**Kick-off: screw-in immersion heater, 2 kW**

Heating installers ask us for an electric booster for hot-water and buffer tanks. It screws level into the tank's socket, with its thermostat in a box on the outer end. Tanks are vented or have a safety valve. We plan 10,000 a year at a middle price.

**Tank**
- Socket: G 1 1/2 (ISO 228), up to 90 mm long. Its flat face is 54.5 mm outside and 50 mm inside.
- Everything inside the tank must pass the socket's thread, 44.8 mm bore, and end within 370 mm of the socket's face.
- Water at 10 bar and 98 °C.
- Fitters use a 60 mm spanner.

**Heating and control**
- 2 kW at 230 V, fixed wiring. At most 8 W/cm² on the heated surface, against limescale.
- The user sets the water temperature by a knob, at least from 35 to 85 °C. A separate cut-out breaks both poles.
- The control can be changed without draining the tank.

**Outside the tank**
- At most 100 mm wide, 140 mm high with the cable entry, and 150 mm out from the socket's face.
- Wherever the thread stops, the M20 cable entry must come within 15° of the direction the fitter wants. Some sites bring a second cable.
- Once set, the box holds against a 9 Nm twist and a person leaning on its outer end with 150 N.
- The knob takes a 100 N push and a 1.5 Nm twist.
- IP54. Bare live metal stays 3 mm or more from earthed metal in air.
- At most 1.6 kg, since the fitter starts the thread one-handed.

**Making it**
We are a metal and plastics shop. Assembly is by hand, and a mould may have two moving side cores at most.

---

## What the tank and the installer demand

All positions are measured from the plug's sealing shoulder. A 2 mm gasket lies between it and the socket.

- **Heat:** 2,000 W at 8 W/cm² needs at least 250 cm² of heated sheath. None of it may lie in a 90 mm socket.
- **Pressure:** 10 bar presses on every tube from outside and pushes the plug out with about 2.3 kN (1 MPa over 54.5 mm diameter).
- **Leaning:** 150 N on the box's end, 122 mm out, has to be held on a short neck.
- **Aiming:** the plug stops at any angle, so the box must turn on it afterwards.

## Fitting 2 kW through a 44.8 mm hole

| Choice | Option | At the brief's limits | Result |
|---|---|---|---|
| Elements, 6.5 mm tube | one hairpin | about 700 mm deep | too deep |
| | two | about 390 mm deep | too deep |
| | **three** | 334 mm as sized | chosen |
| Terminals | behind a solid plug | 25.5 mm further out: 160 mm | too long, and about 0.3 kg heavier |
| | **in a cup in the plug** | 135 mm | chosen |
| Temperature sensing | bulbs in the water | tank drained to change them | fails the brief |
| | **bulbs in a closed pocket** | tank stays full | chosen |
| Box | deep pot with end lid | 1° of draft over 102 mm costs 1.8 mm a side; the lid carries the knob | loses |
| | **two lengthwise halves** | 0.75 mm a side; the knob stays on when the cover comes off | chosen |

Two hairpins in 8.5 mm tube would also fit, at about 320 mm. I prefer three because each coil then carries 667 W instead of 1,000 W.

The six legs stand on a 30 mm circle, one wide hairpin between two narrow ones. Solid cold pins run to 100 mm, so heating starts 98 mm past the socket's face. A narrow hairpin has 474 mm of heated length, or 97 cm², so it carries 667 / 97 = 6.9 W/cm². The wide one carries slightly less.

The sheath's 5.5 mm bore leaves 1.4 mm of packed magnesium oxide round a 2.7 mm pin. The 10 mm pocket runs down the middle. A band ties its tip to one leg, which can slide in it as it grows. The band reaches 19.4 mm from the axis, inside the thread's 22.4 mm.

## One plug for water, current and box

The plug is stainless 316. Its flat shoulder squeezes a fibre gasket. At 100 Nm the thread gives about 100 / (0.2 × 0.048) = 10.4 kN, or 28 MPa on the socket's 369 mm² face. Water pressure takes back 2.3 kN of that.

Behind the 60 mm hexagon is a 52 mm neck for the box. The 45 mm cup holds the terminals. Two brass links join the three coils in parallel, 8.7 A in all. A link's corner comes 18.7 mm from the axis, which leaves 3.8 mm to the cup's wall. The link tabs rise out of the cup under insulated connectors.

## A box that turns, then grips

Webs in both halves fit the neck. The cover's parting face is cut back 0.4 mm at the plug end, so the two short box screws draw the halves onto the neck. With 1 kN of clamping and friction of 0.3, the grip is 0.3 × 1,000 × 0.052 = 15.6 Nm. The polyamide will settle and lose some of this.

A ridge on the neck keeps the box from sliding off. A lug on the ridge meets a rib in the box after 338°, before the leads to the plug pull taut. The remaining 22° cannot be reached, so the worst aim is 11° out.

The control hangs on a steel bracket. The bracket's ring lies loosely round the plug's back and keeps the open box in place while the fitter wires it. With the box closed, leaning loads go from the webs into the neck.

## Keeping splashes out of a split box

O-rings of 2 mm cord seal the neck, the front plate and the spindle. Flat 2 mm gaskets seal the seam in 1.6 mm of room. The squeeze is 17 to 20%. A lap on the gland half covers the seam. The front plate is a separate piece, so its ring runs unbroken past the seam.

## Pieces and how they are made

| Piece | Material | Process | What it asks of the shape |
|---|---|---|---|
| Screw plug | stainless 316 | investment cast, turned, drilled, tapped | thread relief, holes 0.1 mm over the tubes |
| Sheaths | 316 tube | filled, rolled down, annealed, bent | one bend each, straight legs |
| Cold pins | stainless 304 | cut wire, rolled thread | shank at pitch diameter |
| Pocket, tip | 316 | sawn tube; cold headed | a spigot for the brazed lap |
| Spacer band | 316 strip | wrapped on a multi-slide | plain strip, open joint |
| Links | brass C260 | blanked, tab bent | bend radius of one thickness |
| Bracket | galvanised DX51D | progressive die, two bends | holes clear of bends |
| Box halves | PA6-GF30 V0 | moulded, one slide each | draft, 2.5 mm walls |
| Front plate | PA6-GF30 V0 | moulded, two slides | cored from behind |
| Seam gaskets | EPDM sheet | steel-rule die | 3 mm webs |
| Knob | PA6-GF30 | moulded, two plates | draft, no undercut |

I buy the thermostat with its two-pole cut-out, terminal block, gland, O-rings, plug gasket, connectors, screws, resistance wire, oxide, beads and sealing resin.

## Assembly: the plug's short leads wait for the bracket

1. Weld pins to coils, fill the sheaths, roll and bend them.
2. Braze hairpins, pocket, tip and band with the plug; leak test.
3. Set beads in resin. Fit the plug's earth lead, links and nuts.
4. Fit the neck ring. Mount block and control on the bracket, slide the bulbs into the pocket and the ring over the plug, then join the plug's leads.
5. Add the front plate with its rings, then the gland half from the side, and screw it to the bracket.
6. Close the cover, push on the knob, fit the plug gasket, and test resistance, earth and insulation.

## Check against the brief

- **Socket and spanner:** met. G 1 1/2 with 12 mm threaded, chamfer included; 60 mm hexagon; heating starts 98 mm in.
- **Bore and depth:** met, 38.7 mm across and 334 mm deep.
- **10 bar, 98 °C:** met by calculation. The pocket is the most stressed tube, at 1 × 10 / (2 × 0.5) = 10 MPa; annealed 316 yields at about 170 MPa when hot. It would yield long before it buckles elastically, which takes about 2.2 × 190,000 × (0.5 / 10)³ = 52 MPa of water pressure, against 1 MPa. Every brazed assembly is leak tested.
- **2 kW, 8 W/cm²:** met, 6.9 at worst.
- **Setting range and cut-out:** range met, 30 to 85 °C. Both poles are cut at 90 to 95 °C. The common 110 °C would be too late: in an open tank the water boils first, so the cut-out trips only once the pocket is dry, and until then steam and boiling water can scald. From 95 °C, 2 kW needs 100 × 4.19 × 5 / 2 = 1,050 s to boil 100 litres, so the bulbs have time to follow. Still to be tested: before release I must see the unit switch off in an open tank, with the thermostat bridged, before the water boils, and see that it doesn't trip at the 85 °C setting. Water brought above 90 °C by another heat source may trip it, and the brief's 98 °C will. The reset button is behind the cover, so I must ask the buyer whether that is acceptable; this stays open.
- **Control changed without draining:** met.
- **Outside size:** met, 86 mm wide, 124.5 mm high, 135 mm out.
- **Cable entry:** met, within 11°. A knock-out takes the second cable.
- **9 Nm twist:** to be tested, after the plastic has settled.
- **150 N lean:** to be tested. With the seam upright, the inner web carries 150 × 106 / 12.2 = 1.3 kN, or 10 MPa on the neck. With the seam level, the load pulls on the two short screws, about 0.6 kN each. The 1 kN of clamping is only 0.5 kN each, so the webs would start to lift off the neck: a higher preload that lasts in the plastic has to be worked out first.
- **Knob:** to be tested. A 100 N push puts 78 MPa in the bracket; the twist loads the knob's thin hub.
- **IP54:** to be tested.
- **3 mm in air:** met, 3.8 mm, or 3.4 mm with a link pushed over by the play in its holes.
- **Mass:** met, 1.36 kg.
- **Two side cores:** met.
- **Middle price:** not costed; parts, tools and assembly time at 10,000 a year are still to be added up.

Two small points remain open. The plug gasket is drawn 0.1 mm tight, but may sit loose on its seat until the heater is screwed in; its bore tolerance must be agreed with the maker. The plug's earth lead is left slack and untied so that the box can turn. Its ends come up to 76 mm apart and it must also pass round the other leads, so it is over 125 mm long. Its path must be settled so that the closing cover can't pinch it.

design.py (build123d, millimetres) builds the pieces and their assembly, and ends with product, the parts list, where each made piece names the folder of its shop programs. Its other words: bodies: what moves as one, the first standing still; joins: how the copies of a body hold; joints: a tree, each at 0 in the pose drawn; holds_by: the pair that keeps a setting, or hand, or load; flexible: thin and springy; stops: copies that meet at the end of a range; cables: drawn only; order: each copy with the way it comes from, and how far; show: about six seconds of the product at work; stands: false if it is held, hung or bolted down; mounted: what a wall, door or bench holds; along: threaded on before the wire is fixed; in_place: wound, tied or threaded where it sits; yearly: how many are made in a year; spec: the ratings, loads, sizes and flows of such a product. Part 1 of 2:

FILE: design.py
"""Screw-in immersion heater, 2 kW at 230 V, with a thermostat in a clamshell box that is clamped on the plug's neck.

Pieces on the heater's axis are built along Z, from the plug's shoulder toward the knob, with Y up.
The halves of the box lie on their parting face, with X along the heater.
"""
from math import cos, radians, sin, tan

from build123d import *


# Screw plug
THREAD_D, THREAD_PITCH, THREAD_L, THREAD_CHAMFER = 47.8, 2.309, 16, 1.6  # G 1 1/2 A, ISO 228, for the tank's socket
RELIEF_D, RELIEF_L, SEAT_D, SEAT_L = 44.5, 4, 48.1, 1.2  # a short seat between relief and shoulder centres the gasket
GASKET_ID, GASKET_OD, GASKET_T = 48, 55, 2  # on the flat shoulder; covers the face of a socket to EN 10241, 54.5 outside
HEX_AF, HEX_D, HEX_L, HEX_CHAMFER = 60, 65, 14.7, 2.5  # for a 60 mm spanner
NECK_D, NECK_END, JOURNAL_D, BACK, NECK_CHAMFER = 52, 30.2, 49, 33.5, 0.4  # the box grips the neck, the bracket's ring lies round the journal
RIDGE_D, RIDGE, STOP_LUG_W = 58, (17.5, 19.5), 8  # keeps the box on the neck; its lug stops the box short of a full turn
NECK_GROOVE, NECK_RING = (20.2, 22.8), 48  # for an O-ring under the box's end wall
CUP_D, CUP_FLOOR, CUP_R = 45, 8, 1  # all bare live metal lies inside it
BOND_AT, BOND_TAP, BOND_DRILL = (0, 16.5), 9, 12  # M4 for the plug's earth lead
BRAZE_PLAY = 0.1

# Hairpins: six legs on a circle, one wide hairpin between two narrow ones
LEG_PITCH, SHEATH_D, TIP = 15, 6.5, -336
ROW = LEG_PITCH * sin(radians(60))
HAIRPIN_R = {"narrow": LEG_PITCH / 2, "wide": LEG_PITCH}
LEGS = [(LEG_PITCH * cos(radians(a)), LEG_PITCH * sin(radians(a))) for a in range(0, 360, 60)]
SHEATH_WALL, SHEATH_END, END_SEAL_L = 0.5, 18, 6
PIN_D, PIN_FROM, PIN_END, PIN_THREAD = 2.7, -100, 32, 10
BEAD_D, BEAD_L, BEAD_NOSE_D, BEAD_NOSE_L = 7.5, 6, 5.2, 3  # its nose enters the sheath
M3_BORE, M3_WASHER, M3_SPRING, M3_NUT = 3.2, 0.5, 0.6, 2.4
LINK_T, LINK_W, LINK_HOLE, TAB_ROOT = 0.8, 7, 3.8, 4.3
TAB_W, TAB_L, TAB_BEVEL, DETENT_D, DETENT_AT = 6.3, 8, 1, 1.7, 4.5  # 6.3 x 0.8 tab, IEC 61210
LINK_PINS = [(-LEG_PITCH / 2, 0), (LEG_PITCH / 2, 0), (LEG_PITCH, -ROW)]
LINK_Z = SHEATH_END + BEAD_L + M3_WASHER + M3_NUT

# Sensor pocket, steadied by a band in which one leg slides as it grows
POCKET_D, POCKET_FROM, POCKET_COLLAR, POCKET_CONE, POCKET_STUB, STUB_D = 10, -265, 1.5, 3.5, 12, 7
POCKET_WALL, POCKET_END, POCKET_SPIGOT = 0.5, 12, 3
SPIGOT_R = POCKET_D / 2 - POCKET_WALL - BRAZE_PLAY
POCKET_TIP = [(0, -POCKET_STUB), (STUB_D / 2, -POCKET_STUB), (STUB_D / 2, -POCKET_CONE), (POCKET_D / 2, -POCKET_COLLAR), (POCKET_D / 2, 0),
              (SPIGOT_R, 0), (SPIGOT_R, POCKET_SPIGOT), (0, POCKET_SPIGOT)]
BAND_Z, BAND_W, BAND_T, BAND_GAP, BAND_ANGLE = -276, 7, 0.8, 0.4, 120

# Box
BOX_FROM, BOX_L, BOX_H, HALF_W, EDGE_R = 20, 102, 90, 43, 3
BOX_END, BOX_MID = BOX_FROM + BOX_L, BOX_FROM + BOX_L / 2
WALL, END_WALL, DRAFT, RIB_DRAFT, PLAY = 2.5, 10, 1, 0.6, 0.2
GAP, LEAD_IN, LEAD_IN_L = 0.3, 0.7, 2.5  # between mouldings, and where the cover meets lap and plate
COLLAR_WEB, SADDLE, SLIT = 2, (27, 29.4), 0.4  # two webs grip the neck; the slit leaves the short screws room to draw them tight
STOP_W, STOP_R, AIM_TURN = 3, 29.5, 338  # a rib in the collar meets the plug's lug, before the leads are taut
NOTCH_L, NOTCH_H, NOTCH_R = 10, 9, 4.5
SCREW_X = (BOX_FROM + NOTCH_L - NOTCH_R, BOX_END - NOTCH_L + NOTCH_R)
SCREW_Y = BOX_H / 2 - NOTCH_H + NOTCH_R
COVER_SEATS, BASE_SEATS = (22, 37), (16.5, 16.5)  # floors of the corner notches, plug end and knob end
SCREW_HOLE, PILOT_D, PILOT_L, SCREW_L = 4.6, 3.7, 14, (35, 50)  # for ST4.2
POSTS, POST_D, POST_PILOT, POST_PILOT_L = [(42, 19), (70, 19)], 6, 2.5, 8.3  # for two ST2.9 that hold the bracket in the gland half
COLLAR_D, COLLAR_L, COLLAR_R = 83, 5, 1.5
LAP_T, LAP_L, LAP_RAMP = 1.8, 5.5, 3.5
PORT_X, PORT_Z, GLAND_HOLE, KNOCKOUT_D, KNOCKOUT_W = 48, 21, 20.4, 21, 2  # both for M20 glands
KNOCKOUT_WEB = 0.4  # under a V groove that breaks at the gland's size
PORT_Y = BOX_H / 2 - PORT_Z * tan(radians(DRAFT))
LABEL_L, LABEL_H, LABEL_DEPTH = 60, 42, 0.4
WINDOW = (38, 31, 2.5)  # half width, half height and corner radius round the front plate; kept clear of the screw posts
GROOVE, GROOVE_W = (40.5, 33.5, 5), 5.7  # takes the plate's flange
PLATE_Z, FLANGE_L, FLANGE_LIP = 114.5, 4.5, 1  # the plate's ring lies between two lips
CORD, CORD_GAP = 2, 1.6  # O-rings at neck and plate, squeezed 20%
SEAM_W, SEAM_T, SEAM_DEPTH = 3, 2, 0.8  # flat gaskets, sunk in both halves and squeezed 20%
AXIS_HEIGHT = BOX_H / 2 + LAP_T

# Knob and control
KNOB_X, KNOB_D, KNOB_Z, KNOB_H, KNOB_RIBS = 10, 36, 123.5, 9.5, 36
KNOB_WALL, KNOB_TURN, HUB_D, HUB_L, TICKS, TICK = 2, 270, 9.6, 5.5, 10, (4, 1, 0.3)
SPINDLE_D, SPINDLE_FLAT, SPINDLE_IN = 6, 4.6, 12  # the usual flatted spindle of 6 x 4.6
CLIP_ROOM, CLIP_BITE = 0.2, 0.1  # a spring sleeve between spindle and hub
SPINDLE_CORD, RING_SEAT_D, RING_SEAT_L, BOSS_D, BOSS_BORE, BOSS_GAP = 2, 9.3, 2.4, 12.4, 6.25, 0.5
CONTROL, CONTROL_FACE, CONTROL_TAP = (48, 36, 28), 113, 8
CONTROL_SCREWS = [(KNOB_X, 14), (KNOB_X, -14)]  # M4, 28 apart
CONTROL_TABS = [(-9, -6), (-19, -6), (-19, 6), (-9, 6)]  # live and neutral in, live and neutral out
CONTROL_BACK, HUB_FLOOR = CONTROL_FACE - CONTROL[2], KNOB_H - KNOB_WALL
BULB_D, BULB_L, BULB_X, BULB_FROM, CAPILLARY_D = 4, 110, 2.3, -260, 1.2
SLEEVE_D, SLEEVE_BORE = 8, 7  # insulates both capillaries from end to end, and keeps the bulbs at their depth
BULB_DROP = ((POCKET_D / 2 - POCKET_WALL - BULB_D / 2) ** 2 - BULB_X ** 2) ** 0.5  # both lie on the pocket's floor

# Bracket and wiring
BRACKET_T, BRACKET_W, LEG_X, M4_HOLE, POST_HOLE, SPINDLE_SLOT, SHELF_END = 2, 50, 31, 4.5, 3.4, 6.6, 4
FOOT_Z, FOOT_D, FOOT_BORE, FOOT_KNEE = NECK_END + GAP, 60, JOURNAL_D + 2 * GAP, 12  # a ring that keeps the open box on the plug
BLOCK, BLOCK_AT, POLE_PITCH, BLOCK_WELL = (30, 16, 11), (63, -17), 10, 3  # mains terminals: their entries face the gland, their screws the cover
BLOCK_FLANGE, BLOCK_FIXING, BLOCK_COLLAR = (46, 10, 3), 38, 1.3  # the collars make the M3 threads over one diameter long
BLOCK_SCREWS = [(BLOCK_AT[0] + side * BLOCK_FIXING / 2, BLOCK_AT[1]) for side in (1, -1)]
EARTH_AT, M4_RING, M4_BORE, M4_WASHER, M4_NUT = (79, 14), 8, 4.3, 0.5, 3.2  # a driver reaches the earth screw past the control's tabs
LUG_T, LUG_L, LUG_BEND, BARREL_D, BARREL_L = 0.8, 13, 6.3, 3.4, 6
CONNECTOR, CONNECTOR_PAST, LEAD_D = (9, 4, 8), 1, 2.8
LIVE_WAY, NEUTRAL_WAY = [(10, -33, 55), (-9, -13, 58)], [(4, -36, 62), (-19, -13, 58)]  # from the block to the control
EARTH_WAY, BOND_WAY = [(17, -32, 77), (14, -20, 80)], [(18, 37, 84), (-20, 36, 76), (3, 26, 54), (0, 10, 40)]  # by the bracket to the plug, with slack for aiming the box
LIVE_LOOP, NEUTRAL_LOOP = [(-26, 16, 58), (-33, 4, 54), (-20, -5, 51)], [(-14, 17, 62), (-17, 23, 54), (-3, 9, 54)]  # slack for aiming the box
BEND_X = LEG_X - BRACKET_T  # where foot and shelf leave their bends
FOOT = [(BEND_X, BRACKET_W / 2, 0), (BEND_X - 3, BRACKET_W / 2, 2), (FOOT_KNEE, FOOT_D / 2, 8), (-FOOT_D / 2, FOOT_D / 2, FOOT_D / 2 - 0.5)]
SHELF = [(BEND_X, BRACKET_W / 2, 0), (SHELF_END, BRACKET_W / 2, 4), (SHELF_END, SPINDLE_SLOT / 2, 1), (KNOB_X + SPINDLE_SLOT / 2, SPINDLE_SLOT / 2, 3)]
BOSS_Z = CONTROL_FACE + BRACKET_T + BOSS_GAP - PLATE_Z  # the fork of the bracket's shelf keeps the spindle's ring in its seat
ON_LEG = Location(Plane((LEG_X, 0, 0), x_dir=(0, 0, 1), z_dir=(-1, 0, 0)))

# Cable gland, M20 x 1.5
GLAND_AF, GLAND_FLANGE, GLAND_NUT, GLAND_DOME, GLAND_H, GLAND_BORE = 24, 4, 8, 23, 32, 12.5
GLAND_D, GLAND_THREAD, LOCKNUT_AF, LOCKNUT_T = 20, 10, 26, 6
GLAND_WASHER, GLAND_LIFT = 1.2, 1  # a rubber washer under the flange, free and squeezed

UP = (Align.CENTER, Align.CENTER, Align.MIN)
DOWN = (Align.CENTER, Align.CENTER, Align.MAX)


def rounded(corners):
    """A face from its corners (x, y, radius)."""
    with BuildSketch(mode=Mode.PRIVATE) as face:
        Polygon(*[corner[:2] for corner in corners], align=None)
        for x, y, radius in corners:
            if radius:
                fillet(face.vertices().sort_by_distance((x, y))[0], radius)
    return face.sketch


def ring(outer, inner, length):
    with BuildPart() as piece:
        Cylinder(outer / 2, length, align=UP)
        Hole(inner / 2)
    return piece.part


def o_ring(bore, cord):
    with BuildPart() as piece:
        Torus((bore + cord) / 2, cord / 2)
    return piece.part


# Wet end

def stop_lug():
    with BuildSketch(mode=Mode.PRIVATE) as lug:
        Rectangle(HEX_D, STOP_LUG_W, align=(Align.MAX, Align.CENTER))
        Circle(HEX_D / 2, mode=Mode.INTERSECT)
    return lug.sketch


def make_screw_plug():
    r, root, neck, journal, c = THREAD_D / 2, RELIEF_D / 2, NECK_D / 2, JOURNAL_D / 2, NECK_CHAMFER
    with BuildPart() as plug:
        with BuildSketch(Plane.XZ):
            Polygon((0, -THREAD_L), (r - THREAD_CHAMFER, -THREAD_L), (r, THREAD_CHAMFER - THREAD_L), (r, -RELIEF_L), (root, -RELIEF_L), (root, -SEAT_L),
                    (SEAT_D / 2, -SEAT_L), (SEAT_D / 2, 0), (HEX_AF / 2, 0), (HEX_D / 2, HEX_CHAMFER), (HEX_D / 2, HEX_L), (neck, HEX_L),
                    (neck, NECK_END - c), (neck - c, NECK_END), (journal, NECK_END), (journal, BACK - c), (journal - c, BACK), (0, BACK), align=None)
            with Locations((neck, sum(NECK_GROOVE) / 2)):
                Rectangle(2 * CORD_GAP, NECK_GROOVE[1] - NECK_GROOVE[0], mode=Mode.SUBTRACT)
        revolve(axis=Axis.Z)
        with BuildSketch():
            Circle(HEX_D)
            RegularPolygon(HEX_AF / 2, 6, major_radius=False, mode=Mode.SUBTRACT)
        extrude(amount=HEX_L, mode=Mode.SUBTRACT)
        with BuildSketch(Plane.XY.offset(RIDGE[0])):
            Circle(RIDGE_D / 2)
            add(stop_lug())
        extrude(amount=RIDGE[1] - RIDGE[0])
        with Locations((0, 0, CUP_FLOOR)):
            Cylinder(CUP_D / 2, BACK, align=UP, mode=Mode.SUBTRACT)
        fillet(plug.edges().filter_by_position(Axis.Z, CUP_FLOOR, CUP_FLOOR), CUP_R)
        Hole((POCKET_D + BRAZE_PLAY) / 2)
        with Locations(*LEGS):
            Hole((SHEATH_D + BRAZE_PLAY) / 2)
        with Locations((*BOND_AT, CUP_FLOOR)):
            Hole(4 / 2, BOND_TAP)
            Hole(3.3 / 2, BOND_DRILL)
    return plug.part


def make_plug_gasket():
    return ring(GASKET_OD, GASKET_ID, GASKET_T)


def hairpin(kind, end, outer, inner=0):
    """A U of round section whose legs reach up to end."""
    r = HAIRPIN_R[kind]
    bend = TIP + SHEATH_D / 2 + r
    with BuildPart() as piece:
        with BuildLine(Plane.XZ):
            Line((-r, end), (-r, bend))
            CenterArc((0, bend), r, 180, 180)
            Line((r, bend), (r, end))
        with BuildSketch(Plane.XY.offset(end)), Locations((-r, 0)):
            Circle(outer / 2)
            if inner:
                Circle(inner / 2, mode=Mode.SUBTRACT)
        sweep()
    return piece.part


def make_narrow_sheath():
    return hairpin("narrow", SHEATH_END, SHEATH_D, SHEATH_D - 2 * SHEATH_WALL)


def make_wide_sheath():
    return hairpin("wide", SHEATH_END, SHEATH_D, SHEATH_D - 2 * SHEATH_WALL)


def make_coil(kind):
    return hairpin(kind, PIN_FROM, PIN_D)


def make_oxide(kind):
    return hairpin(kind, SHEATH_END - END_SEAL_L, SHEATH_D - 2 * SHEATH_WALL, PIN_D)


def make_cold_pin():
    with BuildPart() as pin:
        with Locations((0, 0, PIN_END)):
            Cylinder(PIN_D / 2, PIN_END - PIN_FROM, align=DOWN)
            Cylinder(3 / 2, PIN_THREAD, align=DOWN)
    return pin.part


def make_bead():
    with BuildPart() as bead:
        Cylinder(BEAD_D / 2, BEAD_L, align=UP)
        Cylinder(BEAD_NOSE_D / 2, BEAD_NOSE_L, align=DOWN)
        Hole(M3_BORE / 2)
    return bead.part


def make_end_seal():
    """The bead is pushed into the wet compound, which rises round its nose and up its bore: a leak must creep over the whole bead."""
    with BuildPart() as seal:
        Cylinder(SHEATH_D / 2 - SHEATH_WALL, END_SEAL_L, align=DOWN)
        Cylinder(M3_BORE / 2, PIN_END - PIN_THREAD - SHEATH_END, align=UP)
        add(make_bead(), mode=Mode.SUBTRACT)
        Hole(PIN_D / 2)
    return seal.part


def make_pocket():
    return ring(POCKET_D, POCKET_D - 2 * POCKET_WALL, POCKET_END - POCKET_FROM)


def make_pocket_tip():
    with BuildPart() as tip:
        with BuildSketch(Plane.XZ):
            Polygon(*POCKET_TIP, align=None)
        revolve(axis=Axis.Z)
    return tip.part


def make_spacer_band():
    with BuildPart() as band:
        with BuildSketch():
            SlotCenterToCenter(LEG_PITCH, STUB_D + BRAZE_PLAY + 2 * BAND_T)
            SlotCenterToCenter(LEG_PITCH, STUB_D + BRAZE_PLAY, mode=Mode.SUBTRACT)
            Rectangle(BAND_GAP, STUB_D, align=(Align.CENTER, Align.MAX), mode=Mode.SUBTRACT)
        extrude(amount=BAND_W)
    return band.part


# Inside the box

def link_outline(tab):
    """Two arms at 120 degrees, over three neighbouring pins, with a tab of these corners on the inside of the first."""
    w, (first, middle, last) = LINK_W / 2, (Vector(pin) for pin in LINK_PINS)
    knee, along, across = w * tan(radians(30)), Vector(w, 0).rotate(Axis.Z, -60), Vector(w, 0).rotate(Axis.Z, 30)
    inner, outer, side = last + along - across, last + along + across, [(TAB_W / 2, -w, 0.4), *tab]
    return [(first.X - w, w, 3), (first.X - w, -w, 3), *[(-x, y, r) for x, y, r in side], *side[::-1],
            (middle.X - knee, -w, 2), (inner.X, inner.Y, 3), (outer.X, outer.Y, 3), (middle.X + knee, w, 3)]


def make_link():
    with BuildPart() as link:
        with BuildSketch():
            add(rounded(link_outline([(TAB_W / 2, -TAB_ROOT, 0)])))
            with Locations(*LINK_PINS):
                Circle(LINK_HOLE / 2, mode=Mode.SUBTRACT)
        extrude(amount=LINK_T)
        revolve(link.faces().sort_by_distance((0, -TAB_ROOT, LINK_T / 2))[0], Axis((0, -TAB_ROOT, 2 * LINK_T), (-1, 0, 0)), 90)
        extrude(link.faces().filter_by(Plane.XY).sort_by(Axis.Z)[-1], TAB_L)
        chamfer(link.edges().group_by(Axis.Z)[-1].filter_by(Axis.Y), TAB_BEVEL)
        with Locations(Pos(0, -TAB_ROOT - 1.5 * LINK_T, 2 * LINK_T + TAB_L - DETENT_AT) * Rot(90, 0, 0)):
            Hole(DETENT_D / 2, LINK_T)
    return link.part


def both_sides(corners):
    return corners + [(x, -y, radius) for x, y, radius in reversed(corners)]


def make_bracket():
    """A ring round the plug, a leg for the terminals, and a forked shelf for the control."""
    height = CONTROL_FACE + BRACKET_T - FOOT_Z
    with BuildPart() as bracket:
        with BuildSketch(Plane.XZ):
            with Locations((0, FOOT_Z + height / 2)):
                RectangleRounded(2 * (LEG_X + BRACKET_T), height, 2 * BRACKET_T)
                RectangleRounded(2 * LEG_X, height - 2 * BRACKET_T, BRACKET_T, mode=Mode.SUBTRACT)
            split(bisect_by=Plane.YZ.offset(BEND_X))
        extrude(amount=BRACKET_W / 2, both=True)
        with BuildSketch(Plane.XY.offset(FOOT_Z)):
            add(rounded(both_sides(FOOT)))
            Circle(FOOT_BORE / 2, mode=Mode.SUBTRACT)
        with BuildSketch(Plane.XY.offset(CONTROL_FACE)):
            add(rounded(both_sides(SHELF)))
            with Locations(*CONTROL_SCREWS):
                Circle(M4_HOLE / 2, mode=Mode.SUBTRACT)
        extrude(amount=BRACKET_T, dir=(0, 0, 1))
        with Locations(*[ON_LEG * Pos(spot) for spot in BLOCK_SCREWS]):
            Cylinder((3 + BRACKET_T) / 2, BRACKET_T + BLOCK_COLLAR, align=DOWN)
            Hole(3 / 2, BRACKET_T + BLOCK_COLLAR)
        with Locations(ON_LEG * Pos(EARTH_AT)):
            Hole(M4_HOLE / 2, BRACKET_T)
        with Locations(*[ON_LEG * Pos(spot) for spot in POSTS]):
            Hole(POST_HOLE / 2, BRACKET_T)
    return bracket.part


def make_terminal_block():
    with BuildPart() as block:
        Box(*BLOCK, align=UP)
        Box(*BLOCK_FLANGE, align=UP)
        with GridLocations(BLOCK_FIXING, 1, 2, 1):
            Hole(M3_BORE / 2)
        with Locations((0, 0, BLOCK[2])), GridLocations(POLE_PITCH, BLOCK[1] / 2, 3, 2):
            Hole(2, BLOCK_WELL)  # wells of the clamp screws
        with Locations(*[Pos(0, side * BLOCK[1] / 2, BLOCK[2] / 2) * Rot(90, 0, 0) for side in (1, -1)]), GridLocations(POLE_PITCH, 1, 3, 1):
            Hole(2, BLOCK_WELL)  # wire entries
    return block.part


def make_flat_connector():
    """It sits on a tab whose tip is at the origin."""
    with BuildPart() as connector:
        with Locations((0, 0, CONNECTOR_PAST)):
            Box(*CONNECTOR, align=DOWN)
            Cylinder(BARREL_D / 2, BARREL_L, align=UP)
        Box(TAB_W, LINK_T, TAB_L, align=DOWN, mode=Mode.SUBTRACT)
    return connector.part


def make_earth_lug():
    with BuildPart() as lug:
        add(ring(M4_RING, M4_BORE, LUG_T))
        Box(BARREL_D, LUG_L, LUG_T, align=(Align.CENTER, Align.MIN, Align.MIN))
        with Locations(Pos(0, LUG_L, BARREL_D / 2) * Rot(90, 0, 0)):
            Cylinder(BARREL_D / 2 - LUG_T / 4, BARREL_L, align=UP)
        Hole(M4_BORE / 2)
    return lug.part


def make_bent_lug():
    with BuildPart() as lug:
        add(ring(M4_RING, M4_BORE, LUG_T))
        Box(BARREL_D, LUG_BEND, LUG_T, align=(Align.CENTER, Align.MAX, Align.MIN))
        with Locations((0, -LUG_BEND)):
            Cylinder(BARREL_D / 2 - LUG_T / 4, LUG_L, align=UP)
        Hole(M4_BORE / 2)
    return lug.part


def make_thermostat():
    with BuildPart() as control:
        with Locations((0, 0, CONTROL_FACE)):
            Box(*CONTROL, align=DOWN)
        with Locations(*[(x, y, CONTROL_FACE) for x, y in CONTROL_SCREWS]):
            Hole(4 / 2, CONTROL_TAP)
        with Locations((KNOB_X, 0, CONTROL_FACE)):
            Hole(SPINDLE_D / 2 + 0.05, SPINDLE_IN)
        with Locations(*[(x, y, CONTROL_BACK) for x, y in CONTROL_TABS]):
            Box(TAB_W, LINK_T, TAB_L, align=DOWN)
        with Locations(Pos(-CONTROL[0] / 2, 0, CONTROL_FACE - CONTROL[2] / 2) * Rot(0, -90, 0)):
            Cylinder(3, 5, align=UP)  # the limiter's reset button, behind the cover
    return control.part


def flatted(out):
    """The spindle's section, grown by out."""
    with BuildSketch(mode=Mode.PRIVATE) as section:
        Circle(SPINDLE_D / 2 + out)
        split(bisect_by=Plane.ZX.offset(SPINDLE_D / 2 - SPINDLE_FLAT - out))
    return section.sketch

def make_spindle():
    with BuildPart() as spindle:
        Cylinder(SPINDLE_D / 2, KNOB_Z - CONTROL_FACE + SPINDLE_IN, align=DOWN)
        extrude(flatted(0), HUB_FLOOR)
    return spindle.part


def make_knob_clip():
    with BuildPart() as clip:
        extrude(flatted(CLIP_ROOM + CLIP_BITE), HUB_L)
        extrude(flatted(-CLIP_BITE), HUB_L, mode=Mode.SUBTRACT)
    return clip.part

def make_sensor_bulb():
    with BuildPart() as sensor, Locations((0, 0, BULB_FROM)):
        Cylinder(BULB_D / 2, BULB_L, align=UP)
        fillet(sensor.edges().filter_by(GeomType.CIRCLE), 1.2)
        Cylinder(CAPILLARY_D / 2, CONTROL_BACK - BULB_FROM, align=UP)
    return sensor.part


# Box

def notched(inset):
    """The box's outline with its four corner notches, drawn in by inset."""
    with BuildSketch(mode=Mode.PRIVATE) as plan, Locations((BOX_MID, 0)):
        Rectangle(BOX_L - 2 * inset, BOX_H - 2 * inset)
        with GridLocations(BOX_L, BOX_H, 2, 2):
            RectangleRounded(2 * (NOTCH_L + inset), 2 * (NOTCH_H + inset), NOTCH_R + inset, mode=Mode.SUBTRACT)
    return plan.sketch


def drafted(plan, depth, angle=DRAFT):
    with BuildPart() as piece:
        extrude(plan, depth, dir=(0, 0, 1))
        draft(piece.faces().filter_by(Plane.XY, reverse=True), Plane.XY, angle)
    return piece.part


def slab(x0, x1, half_width, half_height, radius=0, disc=0, angle=RIB_DRAFT):
    """A drafted slab across the heater, from x0 to x1, with round corners or trimmed to a disc."""
    with BuildPart(mode=Mode.PRIVATE) as piece:
        with BuildSketch(mode=Mode.PRIVATE) as plan, Locations(((x0 + x1) / 2, 0)):
            Rectangle(x1 - x0, 2 * half_height)
        add(drafted(plan.sketch, half_width, angle))
        if radius:
            fillet(piece.edges().filter_by(Axis.X).group_by(Axis.Z)[-1], radius)
        if disc:
            Cylinder(disc / 2, 4 * BOX_L, rotation=(0, 90, 0), mode=Mode.INTERSECT)
    return piece.part


def hollow():
    """The room inside one half, with its openings at both ends."""
    front, groove = BOX_FROM - COLLAR_L, PLATE_Z + FLANGE_L / 2
    with BuildPart(mode=Mode.PRIVATE) as room:
        with BuildSketch(mode=Mode.PRIVATE) as plan:
            add(notched(WALL))
            split(bisect_by=Plane.YZ.offset(BOX_END - END_WALL), keep=Keep.BOTTOM)
            split(bisect_by=Plane.YZ.offset(BOX_FROM + SEAM_W), keep=Keep.TOP)
            offset(amount=-2)
            offset(amount=2)  # rounds the corners
        add(drafted(plan.sketch, HALF_W - WALL))
        fillet(room.edges().group_by(Axis.Z)[-1], 1)
        add(slab(BOX_END - 2 * END_WALL, BOX_END + END_WALL, *WINDOW))
        add(slab(groove - GROOVE_W / 2, groove + GROOVE_W / 2, *GROOVE))
        with BuildPart():  # the groove's flared mouth
            with BuildSketch(Plane.XZ), Locations((groove, 0)):
                mouth, throat = GROOVE_W / 2 + LEAD_IN, GROOVE_W / 2 - PLAY / 2
                Polygon((-mouth, 0), (mouth, 0), (throat, LEAD_IN_L), (-throat, LEAD_IN_L), align=None)
            extrude(amount=BOX_H, both=True)
            add(slab(groove - GROOVE_W, groove + GROOVE_W, *GROOVE), mode=Mode.INTERSECT)
        add(slab(*SADDLE, HALF_W, BOX_H / 2, angle=-RIB_DRAFT), mode=Mode.SUBTRACT)
        add(slab(front + COLLAR_WEB, BOX_FROM, HALF_W, BOX_H / 2, disc=COLLAR_D - 2 * WALL))
        add(slab(front - COLLAR_L, BOX_MID, HALF_W, BOX_H / 2, disc=NECK_D))
    return room.part


def shell(seats):
    """What both halves have: notched corners, screw posts up to the seats, half the collar, and the gaskets' seats."""
    with BuildPart(mode=Mode.PRIVATE) as half:
        add(drafted(notched(0), HALF_W))
        fillet(half.edges().group_by(Axis.Z)[-1], EDGE_R)
        for seat, keep in zip(seats, (Keep.BOTTOM, Keep.TOP)):
            with BuildSketch(mode=Mode.PRIVATE) as plan:
                with Locations((BOX_MID, 0)):
                    RectangleRounded(BOX_L, BOX_H, EDGE_R)
                split(bisect_by=Plane.YZ.offset(BOX_MID), keep=keep)
            add(drafted(plan.sketch, seat))
        with BuildPart():
            add(slab(BOX_FROM - COLLAR_L, BOX_FROM + WALL, HALF_W, BOX_H / 2, disc=COLLAR_D))
            fillet(faces().sort_by(Axis.X)[0].edges().filter_by(GeomType.LINE, reverse=True), COLLAR_R)
        add([hollow(), seam_seats()], mode=Mode.SUBTRACT)
    return half.part


def seam_outline():
    """The gasket runs from the neck ring, inside both screws, to the plate's ring."""
    top, floor, w = BOX_H / 2, BOX_H / 2 - NOTCH_H, SEAM_W
    left, right, foot = BOX_FROM + NOTCH_L, BOX_END - NOTCH_L, NECK_D / 2
    return [(BOX_FROM, foot, 0.5), (BOX_FROM + w, foot, 0.5), (BOX_FROM + w, floor - w, 0.5), (left + w, floor - w, NOTCH_R + w), (left + w, top - w, 0.5),
            (right - w, top - w, 0.5), (right - w, floor - w, NOTCH_R + w), (BOX_END, floor - w, 0.5), (BOX_END, floor, 0.5), (right, floor, NOTCH_R),
            (right, top, 0.5), (left, top, 0.5), (left, floor, NOTCH_R), (BOX_FROM, floor, 0.5)]


def seam_seats():
    with BuildPart(mode=Mode.PRIVATE) as seats:
        with BuildSketch():
            add(rounded(seam_outline()))
            mirror(about=Plane.XZ)
        extrude(amount=SEAM_DEPTH, dir=(0, 0, 1))
    return seats.part


def make_seam_gasket():
    with BuildPart() as gasket:
        extrude(rounded(seam_outline()), SEAM_T, dir=(0, 0, 1))
    return gasket.part


def rim(levels, start=BOX_FROM, height=BOX_H, radius=EDGE_R):
    """A loft round the box's outline, through (z, how far it stands out)."""
    with BuildPart() as piece:
        for z, out in levels:
            with BuildSketch(Plane.XY.offset(z)), Locations(((start + BOX_END) / 2, 0)):
                RectangleRounded(BOX_END - start + 2 * out, height + 2 * out, radius + out)
        loft(ruled=True)
    return piece.part


def make_gland_half():
    lap, lean = [(-LAP_L, LAP_T - PLAY / 2), (0, LAP_T), (LAP_RAMP, -PLAY)], LAP_L * tan(radians(DRAFT))
    with BuildPart() as half:
        add(rim(lap, BOX_FROM - COLLAR_L + COLLAR_WEB, COLLAR_D, 0.5))  # the raised lap, on collar and box: a lip over the cover, a ramp on this half
        split(bisect_by=Plane.YZ.offset(SCREW_X[0]), keep=Keep.BOTTOM)
        add(rim(lap))
        add(rim([(-LAP_L, GAP + LEAD_IN), (LEAD_IN_L - LAP_L, GAP + PLAY / 4), (0, GAP)]), mode=Mode.SUBTRACT)
        for x, clear in ((BOX_FROM, COLLAR_D / 2 + GAP), (BOX_END, WINDOW[1] + GAP)):  # it stops at the collar's front and at the plate
            with BuildSketch(Plane.YZ.offset(x)):
                Polygon((-clear - lean, -LAP_L), (clear + lean, -LAP_L), (clear, 0), (-clear, 0), align=None)
            extrude(amount=COLLAR_L, both=True, mode=Mode.SUBTRACT)
        add([hollow(), seam_seats()], mode=Mode.SUBTRACT)
        add(shell(BASE_SEATS))
        add(Pos(0, 0, STOP_R) * slab(BOX_FROM - COLLAR_L + 1, BOX_FROM + 1, COLLAR_D / 2 - STOP_R - 1, STOP_W / 2, angle=-RIB_DRAFT))
        with Locations(*[(x, -y, LEG_X + BRACKET_T) for x, y in POSTS]):
            Cone(POST_D / 2, POST_D / 2 + PLAY, POST_PILOT_L, align=UP)
            Cone(POST_PILOT / 2, (POST_PILOT - PLAY) / 2, POST_PILOT_L, align=UP, mode=Mode.SUBTRACT)
        with Locations(*[(x, side * SCREW_Y) for x in SCREW_X for side in (1, -1)]):
            Cone(PILOT_D / 2, PILOT_D / 2 - PILOT_L * tan(radians(RIB_DRAFT)), PILOT_L, align=UP, mode=Mode.SUBTRACT)
        with Locations(Pos(PORT_X, -PORT_Y, PORT_Z) * Rot(90, 0, 0)):
            Cylinder(GLAND_HOLE / 2, 3 * WALL, mode=Mode.SUBTRACT)
    return half.part


def screw_holes():
    with BuildPart(mode=Mode.PRIVATE) as holes:
        for x, seat in zip(SCREW_X, COVER_SEATS):
            with Locations((x, SCREW_Y), (x, -SCREW_Y)):
                Cone(SCREW_HOLE / 2 + seat * tan(radians(RIB_DRAFT)), SCREW_HOLE / 2, seat, align=UP)
    return holes.part


def slit():
    return slab(BOX_FROM - 2 * COLLAR_L, BOX_MID, SLIT, BOX_H / 2 + WALL)


def make_cover_half():
    with BuildPart() as half:
        add(shell(COVER_SEATS))
        add([screw_holes(), slit()], mode=Mode.SUBTRACT)
        with BuildSketch(Plane.XY.offset(HALF_W)), Locations((BOX_MID, 0)):
            RectangleRounded(LABEL_L, LABEL_H, 1)
        extrude(amount=-LABEL_DEPTH, mode=Mode.SUBTRACT)
        with Locations(Pos(PORT_X, PORT_Y, PORT_Z) * Rot(90 + DRAFT, 0, 0)):
            Cone(KNOCKOUT_D / 2, (GLAND_HOLE + 2 * PLAY) / 2, WALL - KNOCKOUT_WEB, align=UP, mode=Mode.SUBTRACT)
            Cone(KNOCKOUT_D / 2 - KNOCKOUT_W, (GLAND_HOLE - PLAY) / 2, WALL - KNOCKOUT_WEB, align=UP)
    return half.part


def pane(opening, inset):
    """The outline of the window or the groove, with the draft of both halves, drawn in by inset."""
    w, h, r = (size - inset for size in opening)
    low = h - w * tan(radians(RIB_DRAFT))
    return rounded([(w, -low, max(r, 1)), (w, low, max(r, 1)), (0, h, 100), (-w, low, max(r, 1)), (-w, -low, max(r, 1)), (0, -h, 100)])


def make_front_plate():
    with BuildPart() as plate:
        extrude(pane(GROOVE, CORD_GAP), FLANGE_L)
        for z in (0, FLANGE_L - FLANGE_LIP):
            extrude(Pos(0, 0, z) * pane(GROOVE, GAP), FLANGE_LIP)
        add(drafted(pane(WINDOW, GAP), FLANGE_L + WALL))
        add(drafted(pane(WINDOW, GAP + WALL), FLANGE_L), mode=Mode.SUBTRACT)
        fillet(plate.faces().filter_by(lambda face: face.normal_at().Z < -0.9).sort_by(Axis.Z)[-1].edges(), 0.6)
        with Locations((KNOB_X, 0, BOSS_Z)):
            Cone(BOSS_D / 2, BOSS_D / 2 + PLAY, FLANGE_L - BOSS_Z, align=UP)
            Cylinder(RING_SEAT_D / 2, RING_SEAT_L, align=UP, mode=Mode.SUBTRACT)
            Cone((BOSS_BORE + PLAY) / 2, BOSS_BORE / 2, FLANGE_L + WALL - BOSS_Z, align=UP, mode=Mode.SUBTRACT)
        with Locations((KNOB_X, KNOB_D / 2 + TICK[0] / 2, FLANGE_L + WALL)):
            Box(*TICK, rotation=(0, 0, 90), align=DOWN, mode=Mode.SUBTRACT)  # index mark
    return plate.part


def make_plate_ring():
    with BuildPart() as seal:
        path = pane(GROOVE, CORD_GAP / 2).wire()
        with BuildSketch(Plane(path @ 0, z_dir=path % 0)):
            Circle(CORD / 2)
        sweep(path=path)
    return seal.part


def make_knob():
    with BuildPart() as knob:
        Cone(KNOB_D / 2, KNOB_D / 2 - PLAY, KNOB_H, align=UP)
        fillet(knob.edges().sort_by(Axis.Z)[-1], 0.6)
        with PolarLocations(KNOB_D / 2 + 0.5, KNOB_RIBS, 180 / KNOB_RIBS):
            Cone(1, 1 + PLAY, KNOB_H, align=UP, mode=Mode.SUBTRACT)
        Cone(KNOB_D / 2 - WALL, KNOB_D / 2 - WALL - PLAY, HUB_FLOOR, align=UP, mode=Mode.SUBTRACT)
        Cone(HUB_D / 2 - PLAY / 2, HUB_D / 2, HUB_FLOOR, align=UP)
        fillet(knob.edges().filter_by_position(Axis.Z, HUB_FLOOR - 0.1, HUB_FLOOR + 0.1).filter_by(GeomType.CIRCLE), 0.5)
        Cone(SPINDLE_D / 2 + 2 * CLIP_ROOM, SPINDLE_D / 2 + CLIP_ROOM, HUB_FLOOR - HUB_L, align=UP, mode=Mode.SUBTRACT)  # lead-in
        extrude(flatted(CLIP_ROOM), HUB_FLOOR, mode=Mode.SUBTRACT)
        with Locations((0, 0, KNOB_H)), PolarLocations(KNOB_D / 2 - TICK[0], TICKS, 90 - KNOB_TURN / 2, KNOB_TURN, endpoint=True):
            Box(*TICK, align=DOWN, mode=Mode.SUBTRACT)  # temperature scale
    return knob.part


def make_gland():
    flats = GLAND_AF / 2
    with BuildPart() as gland:
        with BuildSketch():
            RegularPolygon(flats, 6, major_radius=False, rotation=30)
        extrude(amount=GLAND_H)
        with BuildSketch(Plane.XZ):  # the domed nut
            add(rounded([(0, GLAND_NUT, 0), (flats, GLAND_NUT, 0), (flats + 1.3, GLAND_NUT + 1, 0), (flats + 1.3, GLAND_DOME - 2, 0),
                         (flats - 0.1, GLAND_DOME, 0), (flats - 0.1, GLAND_H, 5), (0, GLAND_H, 0)]))
        revolve(axis=Axis.Z, mode=Mode.INTERSECT)
        with BuildSketch():
            RegularPolygon(flats, 6, major_radius=False, rotation=45)
        extrude(amount=GLAND_FLANGE)
        with Locations((0, 0, -GLAND_THREAD)):
            Cylinder(GLAND_D / 2, GLAND_THREAD + GLAND_NUT, align=UP)
        Hole(GLAND_BORE / 2)
    return gland.part


def make_gland_seal():
    with BuildPart() as seal:
        Cylinder(GLAND_BORE / 2, GLAND_H - 1, align=UP)
        with Locations((0, 0, GLAND_H - 1)):
            Hole(GLAND_BORE / 2 - 0.5, GLAND_H - 2)  # its skin is pierced by the supply cable
    return seal.part


def make_locknut():
    with BuildPart() as nut:
        with BuildSketch():
            RegularPolygon(LOCKNUT_AF / 2, 6, major_radius=False, rotation=30)
            Circle(GLAND_D / 2, mode=Mode.SUBTRACT)
        extrude(amount=LOCKNUT_T)
    return nut.part


def make_pan_screw(d, length, head_d, head_h):
    with BuildPart() as screw:
        Cylinder(head_d / 2, head_h, align=UP)
        fillet(screw.edges().sort_by(Axis.Z)[-1], head_h / 2)
        with Locations((0, 0, head_h)), PolarLocations(0, 2, angular_range=180):
            Box(head_d / 2, d / 4, head_h / 2, align=DOWN, mode=Mode.SUBTRACT)
        Cylinder(d / 2, length, align=DOWN)
    return screw.part


def make_nut(d, flats, height):
    with BuildPart() as nut:
        with BuildSketch():
            RegularPolygon(flats / 2, 6, major_radius=False)
            Circle(d / 2, mode=Mode.SUBTRACT)
        extrude(amount=height)
    return nut.part


# Places
AXIS = Pos(0, 0, AXIS_HEIGHT) * Location(Plane.YZ)
BASE, COVER = Pos(0, 0, AXIS_HEIGHT) * Rot(-90, 0, 0), Pos(0, 0, AXIS_HEIGHT) * Rot(90, 0, 0)
PORT = Pos(PORT_X, PORT_Z, AXIS_HEIGHT + PORT_Y) * Rot(-DRAFT, 0, 0)
LINKS = [AXIS * Rot(0, 0, turn) * Pos(0, ROW, LINK_Z) for turn in (120, 300)]  # live and neutral: each takes one end of every hairpin
TABS = [*[AXIS * Pos(x, y, CONTROL_BACK - TAB_L) * Rot(180, 0, 0) for x, y in CONTROL_TABS],
        *[place * Pos(0, -TAB_ROOT - 1.5 * LINK_T, 2 * LINK_T + TAB_L) for place in LINKS]]
EARTH, BOND, KNOB = AXIS * ON_LEG * Pos(EARTH_AT), AXIS * Pos(*BOND_AT, CUP_FLOOR), AXIS * Pos(KNOB_X, 0, KNOB_Z)
LUGS = [EARTH * Pos(0, 0, M4_WASHER) * Rot(0, 0, 180), EARTH * Pos(0, 0, M4_WASHER + LUG_T)]


def on_legs(z, piece):
    return [AXIS * Pos(x, y, z) * piece for x, y in LEGS]


if __name__ == "__main__":
    sheath, coil, oxide, nut, washer = make_narrow_sheath(), make_coil("narrow"), make_oxide("narrow"), make_nut(3, 5.5, M3_NUT), ring(7, M3_BORE, M3_WASHER)
    link, sensor, gasket, connector = make_link(), make_sensor_bulb(), make_seam_gasket(), make_flat_connector()
    m4, m3 = make_pan_screw(4, 8, 8, 3.1), make_pan_screw(3, 6, 5.6, 2.4)
    short, long = (make_pan_screw(4.2, length, 8, 3.5) for length in SCREW_L)
    toothed, lug, tapping = ring(M4_RING, M4_BORE, M4_WASHER), make_earth_lug(), make_pan_screw(2.9, 9.5, 5.5, 2.4)
    assembly = Compound(children=[
        AXIS * make_screw_plug(),  # Screw plug-1
        AXIS * Pos(0, 0, -GASKET_T) * make_plug_gasket(),  # Plug gasket-1
        *[AXIS * Pos(0, y) * sheath for y in (ROW, -ROW)],  # Narrow sheath
        AXIS * make_wide_sheath(),  # Wide sheath-1
        *[AXIS * Pos(0, y) * coil for y in (ROW, -ROW)],  # Narrow heating coil
        AXIS * make_coil("wide"),  # Wide heating coil-1
        *[AXIS * Pos(0, y) * oxide for y in (ROW, -ROW)],  # Narrow oxide fill
        AXIS * make_oxide("wide"),  # Wide oxide fill-1
        *on_legs(0, make_cold_pin()),  # Cold pin
        *on_legs(SHEATH_END, make_end_seal()),  # End seal
        *on_legs(SHEATH_END, make_bead()),  # Bead
        *on_legs(SHEATH_END + BEAD_L, washer),  # Terminal washer
        *on_legs(LINK_Z - M3_NUT, nut),  # Terminal nut
        *[place * link for place in LINKS],  # Link
        *on_legs(LINK_Z + LINK_T, ring(7, M3_BORE, M3_SPRING)),  # Conical washer
        *on_legs(LINK_Z + LINK_T + M3_SPRING, nut),  # Terminal nut
        AXIS * Pos(0, 0, POCKET_FROM) * make_pocket(),  # Pocket-1
        AXIS * Pos(0, 0, POCKET_FROM) * make_pocket_tip(),  # Pocket tip-1
        AXIS * Rot(0, 0, BAND_ANGLE) * Pos(LEG_PITCH / 2, 0, BAND_Z) * make_spacer_band(),  # Spacer band-1
        AXIS * make_bracket(),  # Bracket-1
        AXIS * make_thermostat(),  # Thermostat-1
        KNOB * make_spindle(),  # Spindle-1
        *[AXIS * Pos(side * BULB_X, -BULB_DROP) * sensor for side in (1, -1)],  # Sensor bulb
        AXIS * Pos(0, 0, BULB_FROM + BULB_L) * ring(SLEEVE_D, SLEEVE_BORE, CONTROL_BACK - BULB_FROM - BULB_L),  # Capillary sleeve-1
        *[AXIS * Pos(x, y, CONTROL_FACE + BRACKET_T) * m4 for x, y in CONTROL_SCREWS],  # Thermostat screw
        AXIS * ON_LEG * Pos(BLOCK_AT) * make_terminal_block(),  # Terminal block-1
        *[AXIS * ON_LEG * Pos(x, y, BLOCK_FLANGE[2]) * m3 for x, y in BLOCK_SCREWS],  # Block screw
        *[place * toothed for place in (EARTH, BOND * Pos(0, 0, LUG_T))],  # Earth washer
        *[place * lug for place in LUGS],  # Earth lug
        BOND * make_bent_lug(),  # Bent lug-1
        EARTH * Pos(0, 0, M4_WASHER + 2 * LUG_T) * m4,  # Earth screw-1
        BOND * Pos(0, 0, M4_WASHER + LUG_T) * m4,  # Earth screw-2
        EARTH * Pos(0, 0, -BRACKET_T - M4_NUT) * make_nut(4, 7, M4_NUT),  # Earth nut-1
        *[place * connector for place in TABS],  # Flat connector
        AXIS * Pos(0, 0, sum(NECK_GROOVE) / 2) * o_ring(NECK_RING, CORD),  # Neck ring-1
        AXIS * Pos(0, 0, PLATE_Z) * make_front_plate(),  # Front plate-1
        AXIS * Pos(0, 0, PLATE_Z + FLANGE_L / 2) * make_plate_ring(),  # Plate ring-1
        AXIS * Pos(KNOB_X, 0, PLATE_Z + BOSS_Z + RING_SEAT_L - SPINDLE_CORD / 2) * o_ring(SPINDLE_D, SPINDLE_CORD),  # Spindle ring-1
        BASE * make_gland_half(),  # Gland half-1
        *[AXIS * ON_LEG * Pos(spot) * tapping for spot in POSTS],  # Post screw
        BASE * Pos(0, 0, SEAM_DEPTH - SEAM_T) * gasket,  # Seam gasket-1
        COVER * Pos(0, 0, -SEAM_DEPTH) * gasket,  # Seam gasket-2
        COVER * make_cover_half(),  # Cover half-1

        *[COVER * Pos(SCREW_X[0], y, COVER_SEATS[0]) * short for y in (SCREW_Y, -SCREW_Y)],  # Short box screw
        *[COVER * Pos(SCREW_X[1], y, COVER_SEATS[1]) * long for y in (SCREW_Y, -SCREW_Y)],  # Long box screw
        PORT * Pos(0, 0, GLAND_LIFT) * make_gland(),  # Cable gland-1

        PORT * Pos(0, 0, GLAND_LIFT) * make_gland_seal(),  # Gland seal-1
        PORT * ring(GLAND_AF, GLAND_D, GLAND_WASHER),  # Gland washer-1
        PORT * Pos(0, 0, -WALL - LOCKNUT_T) * make_locknut(),  # Gland locknut-1
        KNOB * make_knob(),  # Knob-1
        KNOB * Pos(0, 0, HUB_FLOOR - HUB_L) * make_knob_clip(),  # Knob clip-1
    ])


def made(name, material, finish):
    return {name: {"folder": name.lower().replace(" ", "_"), "material": material, "finish": finish}}


def copies(name, *numbers):
    return [f"{name}-{n}" for n in numbers]


def spot(place, *point):
    return list((place * Pos(*point)).position)


def via(points, *ways, body="box"):
    return [[body, spot(AXIS, *point), way] for point, way in zip(points, ways)]


def lead(colour, *through):
    return {"d": LEAD_D, "finish": f"{colour} silicone", "through": list(through)}


def thread(male, d, pitch, start, end):
    return {"male": male, "d": d, "pitch": pitch, "from": list(start), "to": list(end)}


X, MINUS_X, Y, MINUS_Y, Z, MINUS_Z = [1, 0, 0], [-1, 0, 0], [0, 1, 0], [0, -1, 0], [0, 0, 1], [0, 0, -1]
SIX, UPPER_SIX = range(1, 7), range(7, 13)
ELEMENTS = [("Narrow", 1, (2, 3)), ("Narrow", 2, (5, 6)), ("Wide", 1, (1, 4))]  # kind, copy and legs
GREEN, STAINLESS, EPDM, POLYAMIDE = "#2f5238 plastic", "stainless steel 316", "rubber EPDM", "PA6-GF30 V0"
COIL = {"bought": "heating coil, NiCr 80/20 wire 0.3, 230 V 667 W", "material": "nickel-chromium", "finish": "dark steel", "grams": 3}
OXIDE = {"bought": "magnesium oxide powder, electrical grade", "material": "ceramic powder", "finish": "white", "grams": 39}
UNIT = "capillary thermostat 30 to 85 C with two-pole thermal cut-out 95 C (0/-5 K), 230 V 16 A, capillaries 235 long"
GLAND = "cable gland M20x1.5 for cable 6 to 12, IP68"
LIVE, NEUTRAL, GROUND = [spot(AXIS * ON_LEG * Pos(BLOCK_AT), x, BLOCK_WELL - BLOCK[1] / 2, BLOCK[2] / 2) for x in (-POLE_PITCH, 0, POLE_PITCH)]
LIVE_IN, NEUTRAL_IN, LIVE_OUT, NEUTRAL_OUT, LIVE_LINK, NEUTRAL_LINK = [spot(place, 0, 0, CONNECTOR_PAST + BARREL_L) for place in TABS]
EARTH_IN, EARTH_OUT = [spot(place, 0, LUG_L, BARREL_D / 2) for place in LUGS]
BOX = [*[f"{name}-1" for name in ("Gland half", "Cover half", "Front plate", "Plate ring", "Spindle ring", "Bracket", "Thermostat", "Capillary sleeve", "Terminal block",
                                  "Earth washer", "Earth screw", "Earth nut", "Cable gland", "Gland seal", "Gland washer", "Gland locknut")],
       *[f"{name}-{n}" for n in (1, 2) for name in ("Seam gasket", "Short box screw", "Long box screw", "Post screw", "Sensor bulb", "Thermostat screw", "Block screw", "Earth lug")],
       *copies("Flat connector", 1, 2, 3, 4)]

product = {
    "name": "Screw-in immersion heater, G 1 1/2, 2 kW",
    "yearly": 10000,
    "pieces": {
        **made("Screw plug", STAINLESS, "stainless steel"),
        **made("Narrow sheath", STAINLESS, "stainless steel"),
        **made("Wide sheath", STAINLESS, "stainless steel"),
        **made("Cold pin", "stainless steel 304", "stainless steel"),
        **made("Pocket", STAINLESS, "stainless steel"),
        **made("Pocket tip", STAINLESS, "stainless steel"),
        **made("Spacer band", STAINLESS, "stainless steel"),
        **made("Link", "brass C260", "brass"),
        **made("Bracket", "galvanised steel DX51D", "zinc steel"),
        **made("Gland half", POLYAMIDE, GREEN),
        **made("Cover half", POLYAMIDE, GREEN),
        **made("Front plate", POLYAMIDE, "#8c9590 plastic"),
        **made("Seam gasket", EPDM, "black rubber"),
        **made("Knob", "PA6-GF30", "black plastic"),
        "Narrow heating coil": COIL, "Wide heating coil": COIL,  # the maker buys the wire and winds it on a mandrel
        "Narrow oxide fill": OXIDE, "Wide oxide fill": OXIDE,
        "Plug gasket": {"bought": "hard flat gasket for G 1 1/2, 48 x 55 x 2, for drinking water", "material": "aramid fibre", "finish": "#9a9c9a plastic", "grams": 2},
        "End seal": {"bought": "epoxy sealing resin for tubular elements, 180 C", "material": "epoxy resin", "finish": "black plastic"},
        "Bead": {"bought": "steatite end bush 7.5 x 3.2 x 6, nose 5.2 x 3", "material": "ceramic", "finish": "white ceramic", "grams": 0.6},
        "Terminal washer": {"bought": "ISO7089 M3"},
        "Conical washer": {"bought": "conical spring washer DIN 6796 M3", "material": "spring steel", "finish": "zinc steel"},  # pressed flat; keeps up the contact force as the brass settles
        "Terminal nut": {"bought": "ISO4032 M3"},
        "Thermostat": {"bought": UNIT, "finish": "grey plastic", "grams": 90,
                       "threads": [thread(False, 4, 0.7, (x, y, CONTROL_FACE), (x, y, CONTROL_FACE - CONTROL_TAP)) for x, y in CONTROL_SCREWS]},
        "Spindle": {"bought": UNIT, "material": "steel", "finish": "zinc steel", "grams": 6},
        "Sensor bulb": {"bought": UNIT, "material": "copper", "finish": "copper", "grams": 9},
        "Capillary sleeve": {"bought": "insulating sleeve, silicone on glass braid, 7 x 0.5, 4 kV", "material": "silicone", "finish": "white silicone"},
        "Terminal block": {"bought": "mains terminal block with fixing flanges, 3 poles (L, N, PE), 2.5 mm2, 450 V 24 A", "material": "PA6 V0", "finish": "white plastic", "grams": 12},
        "Thermostat screw": {"bought": "ISO7045 M4x8"},
        "Block screw": {"bought": "ISO7045 M3x6"},
        "Earth screw": {"bought": "ISO7045 M4x8"},
        "Earth nut": {"bought": "ISO4032 M4"},
        "Earth lug": {"bought": "crimp ring terminal M4, 1.5 mm2", "material": "copper", "finish": "tin"},
        "Bent lug": {"bought": "crimp ring terminal M4, bent 90 degrees, 1.5 mm2", "material": "copper", "finish": "tin"},
        "Flat connector": {"bought": "fully insulated crimp receptacle clip for tab 6.3 x 0.8, 1.5 mm2", "material": "brass", "finish": "blue plastic", "grams": 1},
        "Knob clip": {"bought": "barbed D spring clip for spindle 6 x 4.6", "material": "spring steel", "finish": "blackened steel", "flexible": True},
        "Earth washer": {"bought": "toothed washer DIN 6798 A4.3", "material": "steel", "finish": "zinc steel"},
        "Neck ring": {"bought": "ORING 48x2", "material": EPDM},
        "Spindle ring": {"bought": "ORING 6x2", "material": EPDM},
        "Plate ring": {"bought": "O-ring 84 x 2, EPDM", "material": EPDM, "finish": "black rubber"},
        "Short box screw": {"bought": f"TAPPING 4.2x{SCREW_L[0]}", "finish": "stainless steel"},
        "Long box screw": {"bought": f"TAPPING 4.2x{SCREW_L[1]}", "finish": "stainless steel"},
        "Post screw": {"bought": "TAPPING 2.9x9.5"},
        "Cable gland": {"bought": GLAND, "material": "PA6", "finish": "#c9cbc8 plastic", "grams": 9, "threads": [thread(True, GLAND_D, 1.5, (0, 0, 0), (0, 0, -GLAND_THREAD))]},
        "Gland seal": {"bought": GLAND, "material": EPDM, "finish": "black rubber", "grams": 1},
        "Gland washer": {"bought": "sealing washer for gland M20, 20 x 24 x 1.2", "material": EPDM, "finish": "black rubber"},
        "Gland locknut": {"bought": "gland locknut M20x1.5", "material": "PA6", "finish": "#c9cbc8 plastic", "threads": [thread(False, GLAND_D, 1.5, (0, 0, 0), (0, 0, LOCKNUT_T))]},
    },
    "bodies": {"frame": ["Screw plug-1"], "box": BOX, "knob": ["Knob-1", "Knob clip-1", "Spindle-1"]},
    "joins": [
        *[[f"{kind} sheath-{n}", "Screw plug-1", "braze"] for kind, n, _ in ELEMENTS],  # nickel braze, in a vacuum furnace
        ["Pocket-1", "Screw plug-1", "braze"], ["Pocket tip-1", "Pocket-1", "braze"], ["Spacer band-1", "Pocket tip-1", "braze"],
        *[[f"{kind} oxide fill-{n}", f"{kind} sheath-{n}", "crimp"] for kind, n, _ in ELEMENTS],  # the sheath is rolled down on the powder
        *[[f"Cold pin-{leg}", f"{kind} oxide fill-{n}", "crimp"] for kind, n, legs in ELEMENTS for leg in legs],  # the packed powder grips the pin
        *[[f"Cold pin-{leg}", f"{kind} heating coil-{n}", "weld"] for kind, n, legs in ELEMENTS for leg in legs],  # the end turns lie over the pin and are spot welded
        *[[f"End seal-{leg}", f"{kind} sheath-{n}", "glue"] for kind, n, legs in ELEMENTS for leg in legs],
        *[[f"End seal-{leg}", f"{name}-{leg}", "glue"] for leg in SIX for name in ("Cold pin", "Bead")],  # the compound cures on sheath, pin and bead
        *[[gasket, "Gland half-1", "glue"] for gasket in copies("Seam gasket", 1, 2)],  # self-adhesive
        *[[f"Flat connector-{n}", tab, "clamp"] for n, tab in enumerate(["Thermostat-1"] * len(CONTROL_TABS) + ["Link-1", "Link-2"], 1)],
        ["Plug gasket-1", "Screw plug-1", "press"],  # pushed onto its seat by hand, where it stays until the socket squeezes it
        ["Knob clip-1", "Knob-1", "press"],
        ["Knob clip-1", "Spindle-1", "clamp"],
    ],
    "joints": [
        {"name": "aim", "type": "hinge", "on": "frame", "moves": "box", "at": spot(AXIS, 0, 0, BOX_FROM), "axis": X,
         "range": [-AIM_TURN / 2, AIM_TURN / 2], "holds_by": ["Cover half-1", "Screw plug-1"]},  # the fitter slackens the two short screws, turns the box and clamps it again
        {"name": "setting", "type": "hinge", "on": "box", "moves": "knob", "at": spot(KNOB, 0, 0, 0), "axis": X,
         "range": [-KNOB_TURN / 2, KNOB_TURN / 2], "holds_by": ["Spindle-1", "Thermostat-1"]}],  # its friction and both stops are inside the thermostat
    "stops": [{"joint": "aim", "at": side * AIM_TURN / 2, "between": ["Gland half-1", "Screw plug-1"]} for side in (1, -1)],
    "cables": [  # fixed wiring, fused at 16 A in the building's board, runs straight from the gland to the block's upper side
        lead("brown", ["box", LIVE, MINUS_Z], *via(LIVE_WAY, MINUS_Y, Z), ["box", LIVE_IN, X]),
        lead("blue", ["box", NEUTRAL, MINUS_Z], *via(NEUTRAL_WAY, MINUS_Y, Z), ["box", NEUTRAL_IN, X]),
        lead("brown", ["box", LIVE_OUT, MINUS_X], *via(LIVE_LOOP, MINUS_Y, MINUS_Z, Y), ["frame", LIVE_LINK, MINUS_X]),
        lead("blue", ["box", NEUTRAL_OUT, MINUS_X], *via(NEUTRAL_LOOP, Z, MINUS_X, Y), ["frame", NEUTRAL_LINK, MINUS_X]),
        lead("green", ["box", GROUND, MINUS_Z], *via(EARTH_WAY, MINUS_Y, Z), ["box", EARTH_IN, Z]),
        lead("green", ["box", EARTH_OUT, Z], *via(BOND_WAY[:-1], MINUS_Y, MINUS_X, MINUS_Z), *via(BOND_WAY[-1:], MINUS_X, body="frame"),
             ["frame", spot(BOND, 0, -LUG_BEND, LUG_L), MINUS_X]),
    ],
    "order": [
        *[{"group": f"{kind} {n}", "steps": [
            {"put": [f"{kind} heating coil-{n}"]},
            {"put": copies("Cold pin", *legs), "from": X, "travel": 10},
            {"put": [f"{kind} sheath-{n}"], "along": f"{kind} heating coil-{n}"},  # all is still straight here; the hairpin is bent once filled and rolled
            {"put": [f"{kind} oxide fill-{n}"], "in_place": "poured"},
            *([{"put": ["Spacer band-1"], "from": X, "travel": 330}] if 3 in legs else [])]} for kind, n, legs in ELEMENTS],
